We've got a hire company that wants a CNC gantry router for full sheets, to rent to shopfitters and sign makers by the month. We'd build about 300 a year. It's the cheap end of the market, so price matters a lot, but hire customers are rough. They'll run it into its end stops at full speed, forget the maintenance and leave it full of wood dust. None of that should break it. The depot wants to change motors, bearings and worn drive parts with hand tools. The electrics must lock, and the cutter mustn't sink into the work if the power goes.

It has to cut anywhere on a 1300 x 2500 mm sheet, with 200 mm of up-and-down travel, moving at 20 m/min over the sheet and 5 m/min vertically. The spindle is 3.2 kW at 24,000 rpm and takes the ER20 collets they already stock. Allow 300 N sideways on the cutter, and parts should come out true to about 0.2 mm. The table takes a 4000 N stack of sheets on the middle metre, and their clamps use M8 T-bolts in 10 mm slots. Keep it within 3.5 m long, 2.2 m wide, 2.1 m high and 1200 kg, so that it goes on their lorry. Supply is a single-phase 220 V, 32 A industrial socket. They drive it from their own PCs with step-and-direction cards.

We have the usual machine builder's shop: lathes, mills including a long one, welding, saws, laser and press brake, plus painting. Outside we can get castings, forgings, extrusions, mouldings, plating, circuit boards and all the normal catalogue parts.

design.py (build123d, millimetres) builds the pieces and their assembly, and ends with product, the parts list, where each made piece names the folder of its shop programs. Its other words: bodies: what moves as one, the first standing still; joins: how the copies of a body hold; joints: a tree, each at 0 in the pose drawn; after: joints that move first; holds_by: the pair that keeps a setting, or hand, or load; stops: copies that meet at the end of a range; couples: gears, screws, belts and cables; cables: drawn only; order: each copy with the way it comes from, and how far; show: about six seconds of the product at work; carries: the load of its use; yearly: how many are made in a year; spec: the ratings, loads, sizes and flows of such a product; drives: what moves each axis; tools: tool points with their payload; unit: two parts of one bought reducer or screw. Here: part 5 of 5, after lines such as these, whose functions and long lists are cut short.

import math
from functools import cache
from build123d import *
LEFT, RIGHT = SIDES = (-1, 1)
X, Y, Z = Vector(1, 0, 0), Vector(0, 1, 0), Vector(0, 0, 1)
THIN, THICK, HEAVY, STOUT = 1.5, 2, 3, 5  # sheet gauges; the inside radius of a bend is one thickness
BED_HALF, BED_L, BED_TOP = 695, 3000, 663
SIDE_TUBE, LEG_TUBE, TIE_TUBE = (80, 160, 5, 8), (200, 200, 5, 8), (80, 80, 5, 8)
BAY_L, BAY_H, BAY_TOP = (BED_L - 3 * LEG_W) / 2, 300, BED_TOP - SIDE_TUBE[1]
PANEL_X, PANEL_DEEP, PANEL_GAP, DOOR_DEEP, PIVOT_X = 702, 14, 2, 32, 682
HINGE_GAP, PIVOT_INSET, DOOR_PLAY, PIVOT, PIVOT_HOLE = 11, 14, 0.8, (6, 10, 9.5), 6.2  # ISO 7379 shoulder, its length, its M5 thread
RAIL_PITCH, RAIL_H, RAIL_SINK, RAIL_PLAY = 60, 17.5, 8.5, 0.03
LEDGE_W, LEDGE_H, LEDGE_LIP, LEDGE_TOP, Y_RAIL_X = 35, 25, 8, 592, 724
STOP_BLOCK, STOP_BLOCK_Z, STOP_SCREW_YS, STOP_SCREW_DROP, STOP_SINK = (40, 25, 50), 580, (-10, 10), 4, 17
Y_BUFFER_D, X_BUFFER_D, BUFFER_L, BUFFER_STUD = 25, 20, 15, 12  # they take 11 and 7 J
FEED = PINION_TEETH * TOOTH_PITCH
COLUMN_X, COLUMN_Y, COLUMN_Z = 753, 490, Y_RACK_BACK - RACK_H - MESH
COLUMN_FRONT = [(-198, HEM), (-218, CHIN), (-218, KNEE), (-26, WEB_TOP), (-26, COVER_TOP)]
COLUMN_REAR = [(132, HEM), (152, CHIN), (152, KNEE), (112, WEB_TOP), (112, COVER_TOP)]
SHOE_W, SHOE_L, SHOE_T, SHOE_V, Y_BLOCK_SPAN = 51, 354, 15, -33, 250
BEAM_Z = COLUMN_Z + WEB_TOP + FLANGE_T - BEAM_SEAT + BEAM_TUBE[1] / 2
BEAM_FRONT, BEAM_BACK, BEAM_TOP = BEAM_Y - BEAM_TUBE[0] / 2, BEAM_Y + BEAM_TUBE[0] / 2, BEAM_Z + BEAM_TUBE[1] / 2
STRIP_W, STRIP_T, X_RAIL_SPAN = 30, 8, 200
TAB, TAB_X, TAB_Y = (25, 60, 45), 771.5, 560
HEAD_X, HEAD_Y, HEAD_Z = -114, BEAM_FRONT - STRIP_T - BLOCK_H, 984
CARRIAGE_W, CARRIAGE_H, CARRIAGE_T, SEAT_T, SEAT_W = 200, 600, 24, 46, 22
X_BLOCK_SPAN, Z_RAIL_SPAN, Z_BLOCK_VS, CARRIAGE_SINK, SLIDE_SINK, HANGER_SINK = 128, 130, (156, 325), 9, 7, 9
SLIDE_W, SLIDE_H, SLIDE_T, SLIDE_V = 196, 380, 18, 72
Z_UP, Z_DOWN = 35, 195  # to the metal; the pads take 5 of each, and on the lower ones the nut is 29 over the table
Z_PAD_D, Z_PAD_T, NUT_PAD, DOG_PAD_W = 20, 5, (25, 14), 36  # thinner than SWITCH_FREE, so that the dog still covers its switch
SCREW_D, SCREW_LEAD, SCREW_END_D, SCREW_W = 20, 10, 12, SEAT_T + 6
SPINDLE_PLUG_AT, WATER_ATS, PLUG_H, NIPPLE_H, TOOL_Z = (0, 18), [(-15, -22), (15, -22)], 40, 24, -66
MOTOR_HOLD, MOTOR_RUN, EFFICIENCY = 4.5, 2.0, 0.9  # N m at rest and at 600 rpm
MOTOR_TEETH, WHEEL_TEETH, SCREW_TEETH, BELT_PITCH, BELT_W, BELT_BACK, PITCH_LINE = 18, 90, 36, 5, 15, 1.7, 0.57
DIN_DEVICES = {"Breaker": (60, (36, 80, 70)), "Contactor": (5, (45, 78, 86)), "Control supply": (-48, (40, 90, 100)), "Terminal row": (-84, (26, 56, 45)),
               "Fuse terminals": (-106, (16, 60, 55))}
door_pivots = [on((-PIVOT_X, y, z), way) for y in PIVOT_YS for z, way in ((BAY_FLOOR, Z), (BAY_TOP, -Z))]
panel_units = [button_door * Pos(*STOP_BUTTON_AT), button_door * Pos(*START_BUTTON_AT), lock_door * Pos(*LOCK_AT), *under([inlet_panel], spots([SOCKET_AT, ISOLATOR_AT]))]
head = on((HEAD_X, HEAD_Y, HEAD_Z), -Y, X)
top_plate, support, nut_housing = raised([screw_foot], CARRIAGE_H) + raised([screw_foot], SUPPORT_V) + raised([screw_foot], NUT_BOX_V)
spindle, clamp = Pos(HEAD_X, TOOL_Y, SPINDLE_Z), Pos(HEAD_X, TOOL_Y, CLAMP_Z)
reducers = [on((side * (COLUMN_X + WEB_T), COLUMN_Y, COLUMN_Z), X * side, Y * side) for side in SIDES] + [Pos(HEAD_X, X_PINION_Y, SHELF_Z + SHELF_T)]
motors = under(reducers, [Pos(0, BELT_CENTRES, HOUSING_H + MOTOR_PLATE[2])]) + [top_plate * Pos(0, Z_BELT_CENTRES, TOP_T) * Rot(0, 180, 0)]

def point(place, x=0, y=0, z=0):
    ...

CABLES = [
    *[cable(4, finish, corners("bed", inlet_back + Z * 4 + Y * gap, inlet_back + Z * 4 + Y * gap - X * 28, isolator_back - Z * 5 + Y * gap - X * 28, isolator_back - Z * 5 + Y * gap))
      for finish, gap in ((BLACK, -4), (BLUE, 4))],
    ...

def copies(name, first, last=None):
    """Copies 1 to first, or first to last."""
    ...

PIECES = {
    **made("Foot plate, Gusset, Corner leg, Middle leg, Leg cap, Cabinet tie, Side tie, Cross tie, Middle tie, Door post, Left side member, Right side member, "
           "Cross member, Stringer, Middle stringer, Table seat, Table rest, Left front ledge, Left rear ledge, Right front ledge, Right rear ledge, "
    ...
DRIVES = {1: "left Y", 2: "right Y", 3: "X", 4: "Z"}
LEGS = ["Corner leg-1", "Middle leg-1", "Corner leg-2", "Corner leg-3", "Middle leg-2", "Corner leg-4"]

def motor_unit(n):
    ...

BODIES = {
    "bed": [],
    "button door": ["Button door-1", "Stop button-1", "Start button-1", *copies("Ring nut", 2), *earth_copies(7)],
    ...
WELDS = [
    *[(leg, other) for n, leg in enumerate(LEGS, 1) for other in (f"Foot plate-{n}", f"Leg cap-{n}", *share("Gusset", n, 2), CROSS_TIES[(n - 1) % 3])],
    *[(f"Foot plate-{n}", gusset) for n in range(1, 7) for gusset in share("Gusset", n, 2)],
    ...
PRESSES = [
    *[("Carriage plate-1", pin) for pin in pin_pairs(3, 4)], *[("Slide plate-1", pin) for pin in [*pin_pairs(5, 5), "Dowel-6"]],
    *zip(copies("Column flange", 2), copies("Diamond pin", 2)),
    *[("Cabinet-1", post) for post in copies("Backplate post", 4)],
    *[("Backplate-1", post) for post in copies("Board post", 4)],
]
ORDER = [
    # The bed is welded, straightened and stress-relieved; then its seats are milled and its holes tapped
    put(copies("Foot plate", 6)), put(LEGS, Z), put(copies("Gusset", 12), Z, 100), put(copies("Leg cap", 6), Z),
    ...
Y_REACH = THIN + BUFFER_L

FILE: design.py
Y_RANGE = [STOP_BLOCK[0] - (COLUMN_Y + COLUMN_FRONT[1][0] - Y_REACH), BED_L - STOP_BLOCK[0] - (COLUMN_Y + COLUMN_REAR[1][0] + Y_REACH)]
X_RANGE = [side * (TAB_X - CARRIAGE_W / 2 - THIN - BUFFER_L) - HEAD_X for side in SIDES]
# A door swings until its face meets the rounded corner of the leg or post
JAMB = Vector(BED_HALF - LEG_TUBE[3] - PIVOT_X, HINGE_GAP + PIVOT_INSET + LEG_TUBE[3])
DOOR_SWING = math.floor(10 * (180 - math.degrees(math.asin((PANEL_X - PIVOT_X + LEG_TUBE[3]) / JAMB.length) + math.atan2(JAMB.X, JAMB.Y)))) / 10
UNLOCKED = {"Y": BAY_L, "lock": 90}  # the gantry and its chain stand clear of the doors
RACK_GAIN = WHEEL_TEETH / MOTOR_TEETH * EFFICIENCY * 2000 * math.pi / FEED  # N at the rack for each N m of a motor
SCREW_GAIN = SCREW_TEETH / MOTOR_TEETH * EFFICIENCY ** 2 * 2000 * math.pi / SCREW_LEAD


def hinge(name, carrier, place, axis):
    return {"name": name, "type": "hinge", "on": carrier, "moves": name, "at": list(place.position), "axis": list(axis)}


def stepper(joint, n, gain, speed):
    return {"joint": joint, "by": motor_unit(n), "rated": round(MOTOR_RUN * gain), "peak": round(MOTOR_HOLD * gain), "speed": speed, "brake": n == 4}


product = {
    "name": "CNC router",
    "yearly": 300,
    "pieces": PIECES,
    "bodies": BODIES,
    "joins": [[*pair, "weld"] for pair in WELDS] + [[*pair, "press"] for pair in PRESSES] + [["Spindle clamp-1", "Spindle body-1", "clamp"]]
    + [[f"{name}-1", "DIN rail-1", "snap"] for name in DIN_DEVICES] + [["Circlip-1", "Ball screw-1", "snap"]],
    "joints": [
        {"name": "Y", "type": "slide", "on": "bed", "moves": "gantry", "at": [0, COLUMN_Y + SHOE_V, LEDGE_TOP + RAIL_H / 2], "axis": [0, 1, 0], "range": Y_RANGE},
        {"name": "X", "type": "slide", "on": "gantry", "moves": "carriage", "at": [HEAD_X, BEAM_FRONT - STRIP_T - RAIL_H / 2, BEAM_Z], "axis": [1, 0, 0], "range": X_RANGE},
        {"name": "Z", "type": "slide", "on": "carriage", "moves": "slide", "at": list(point(head, 0, SLIDE_V + sum(Z_BLOCK_VS) / 2, SEAT_T + RAIL_H / 2)),
         "axis": [0, 0, 1], "range": [Z_PAD_T - Z_DOWN, Z_UP - Z_PAD_T]},
        hinge("spindle", "slide", spindle, -Z),
        hinge("ball screw", "carriage", top_plate, Z),
        *[hinge(f"{DRIVES[n]} pinion", "gantry" if n < 3 else "carriage", reducers[n - 1], X if n < 3 else Z) for n in (1, 2, 3)],
        *[hinge(f"{DRIVES[n]} motor", "gantry" if n < 3 else "carriage", motors[n - 1], X if n < 3 else Z) for n in DRIVES],
        {**hinge("lock door", "bed", door_pivots[2], -Z), "range": [0, DOOR_SWING], "after": UNLOCKED, "holds_by": ["Lock cam-1", "Door bar-1"]},
        {**hinge("button door", "bed", door_pivots[0], Z), "range": [0, DOOR_SWING], "after": {**UNLOCKED, "lock door": 90}, "holds_by": ["Button door-1", "Lock door-1"]},
        {**hinge("lock", "lock door", panel_units[2], X), "range": [0, 90], "holds_by": ["Lock plug-1", "Door lock-1"]},
    ],
    "stops": [
        {"joint": "Y", "at": Y_RANGE[0], "between": ["Y buffer-1", "Stop block-1"]}, {"joint": "Y", "at": Y_RANGE[1], "between": ["Y buffer-2", "Stop block-2"]},
        {"joint": "X", "at": X_RANGE[0], "between": ["X buffer-1", "Beam tab-1"]}, {"joint": "X", "at": X_RANGE[1], "between": ["X buffer-2", "Beam tab-2"]},
        {"joint": "Z", "at": Z_PAD_T - Z_DOWN, "between": ["Z pad-1", "Screw support-1"]}, {"joint": "Z", "at": Z_UP - Z_PAD_T, "between": ["Z pad-3", "Screw support-1"]},
        {"joint": "lock door", "at": 0, "between": ["Lock door-1", "Button door-1"]}, {"joint": "lock door", "at": DOOR_SWING, "between": ["Lock door-1", "Door post-1"]},
        {"joint": "button door", "at": 0, "between": ["Button door-1", "Door bar-1"]}, {"joint": "button door", "at": DOOR_SWING, "between": ["Button door-1", LEGS[0]]},
    ],
    "couples": [
        *[{"follows": f"{DRIVES[n]} pinion", "drive": "Y", "ratio": 360 / FEED, "between": [f"Pinion-{n}", f"Y rack-{n}"], "unit": True} for n in (1, 2)],
        {"follows": "X pinion", "drive": "X", "ratio": -360 / FEED, "between": ["Pinion-3", "X rack-1"], "unit": True},
        {"follows": "ball screw", "drive": "Z", "ratio": -360 / SCREW_LEAD, "between": ["Ball screw-1", "Ball nut-1"], "unit": True},
        # The belts' teeth give exactly 5 and 2 to 1; the belts are drawn on the pulleys' tips
        *[{"follows": f"{DRIVES[n]} motor", "drive": f"{DRIVES[n]} pinion", "between": [f"Motor pulley-{n}", f"Large pulley-{n}"], "belt": f"Belt-{n}"} for n in (1, 2, 3)],
        {"follows": "Z motor", "drive": "ball screw", "between": ["Motor pulley-4", "Screw pulley-1"], "belt": "Z belt-1"},
    ],
    # Rated is the force at cutting speed, 600 motor rpm; at the top speed of 1000 rpm six tenths of it are left
    "drives": [
        stepper("Y", 1, 2 * RACK_GAIN, 333),  # motors 1 and 2 step together, one on each rack, and count as one drive
        stepper("X", 3, RACK_GAIN, 333),
        stepper("Z", 4, SCREW_GAIN, 83),
        {"joint": "spindle", "by": ["Spindle body-1", "Spindle shaft-1"], "rated": 1.27, "peak": 1.9, "speed": 144000},
    ],
    "tools": [{"on": "Collet nut-1", "at": list(point(spindle, z=TOOL_Z)), "payload_kg": 3}],
    "cables": CABLES,
    "carries": [{"on": copies("Plank", 6, 10), "newtons": 4000}],
    "order": ORDER,
    "show": [
        {"move": {"X": -400, "Y": -100, "Z": 20, "spindle": 720}, "seconds": 0.9},
        {"move": {"Z": -185, "spindle": 1440}, "seconds": 0.7},
        {"move": {"X": 650, "spindle": 3240}, "seconds": 1.2},
        {"move": {"Y": 800, "spindle": 5040}, "seconds": 1.1},
        {"move": {"X": -400, "spindle": 6840}, "seconds": 1.2},
        {"move": {"Y": -100, "spindle": 8640}, "seconds": 1.1},
        {"move": {"X": 0, "Y": 0, "Z": 0, "spindle": 9360}, "seconds": 0.8},
    ],
    "spec": {"grams": 1020000, "size": [2000, 3106, None], "volts": 220, "watts": 4700,
             "loads": [{"on": "Collet nut-1", "newtons": 300, "way": [0, 1, 0], "at": list(point(spindle, z=TOOL_Z))}]},
}
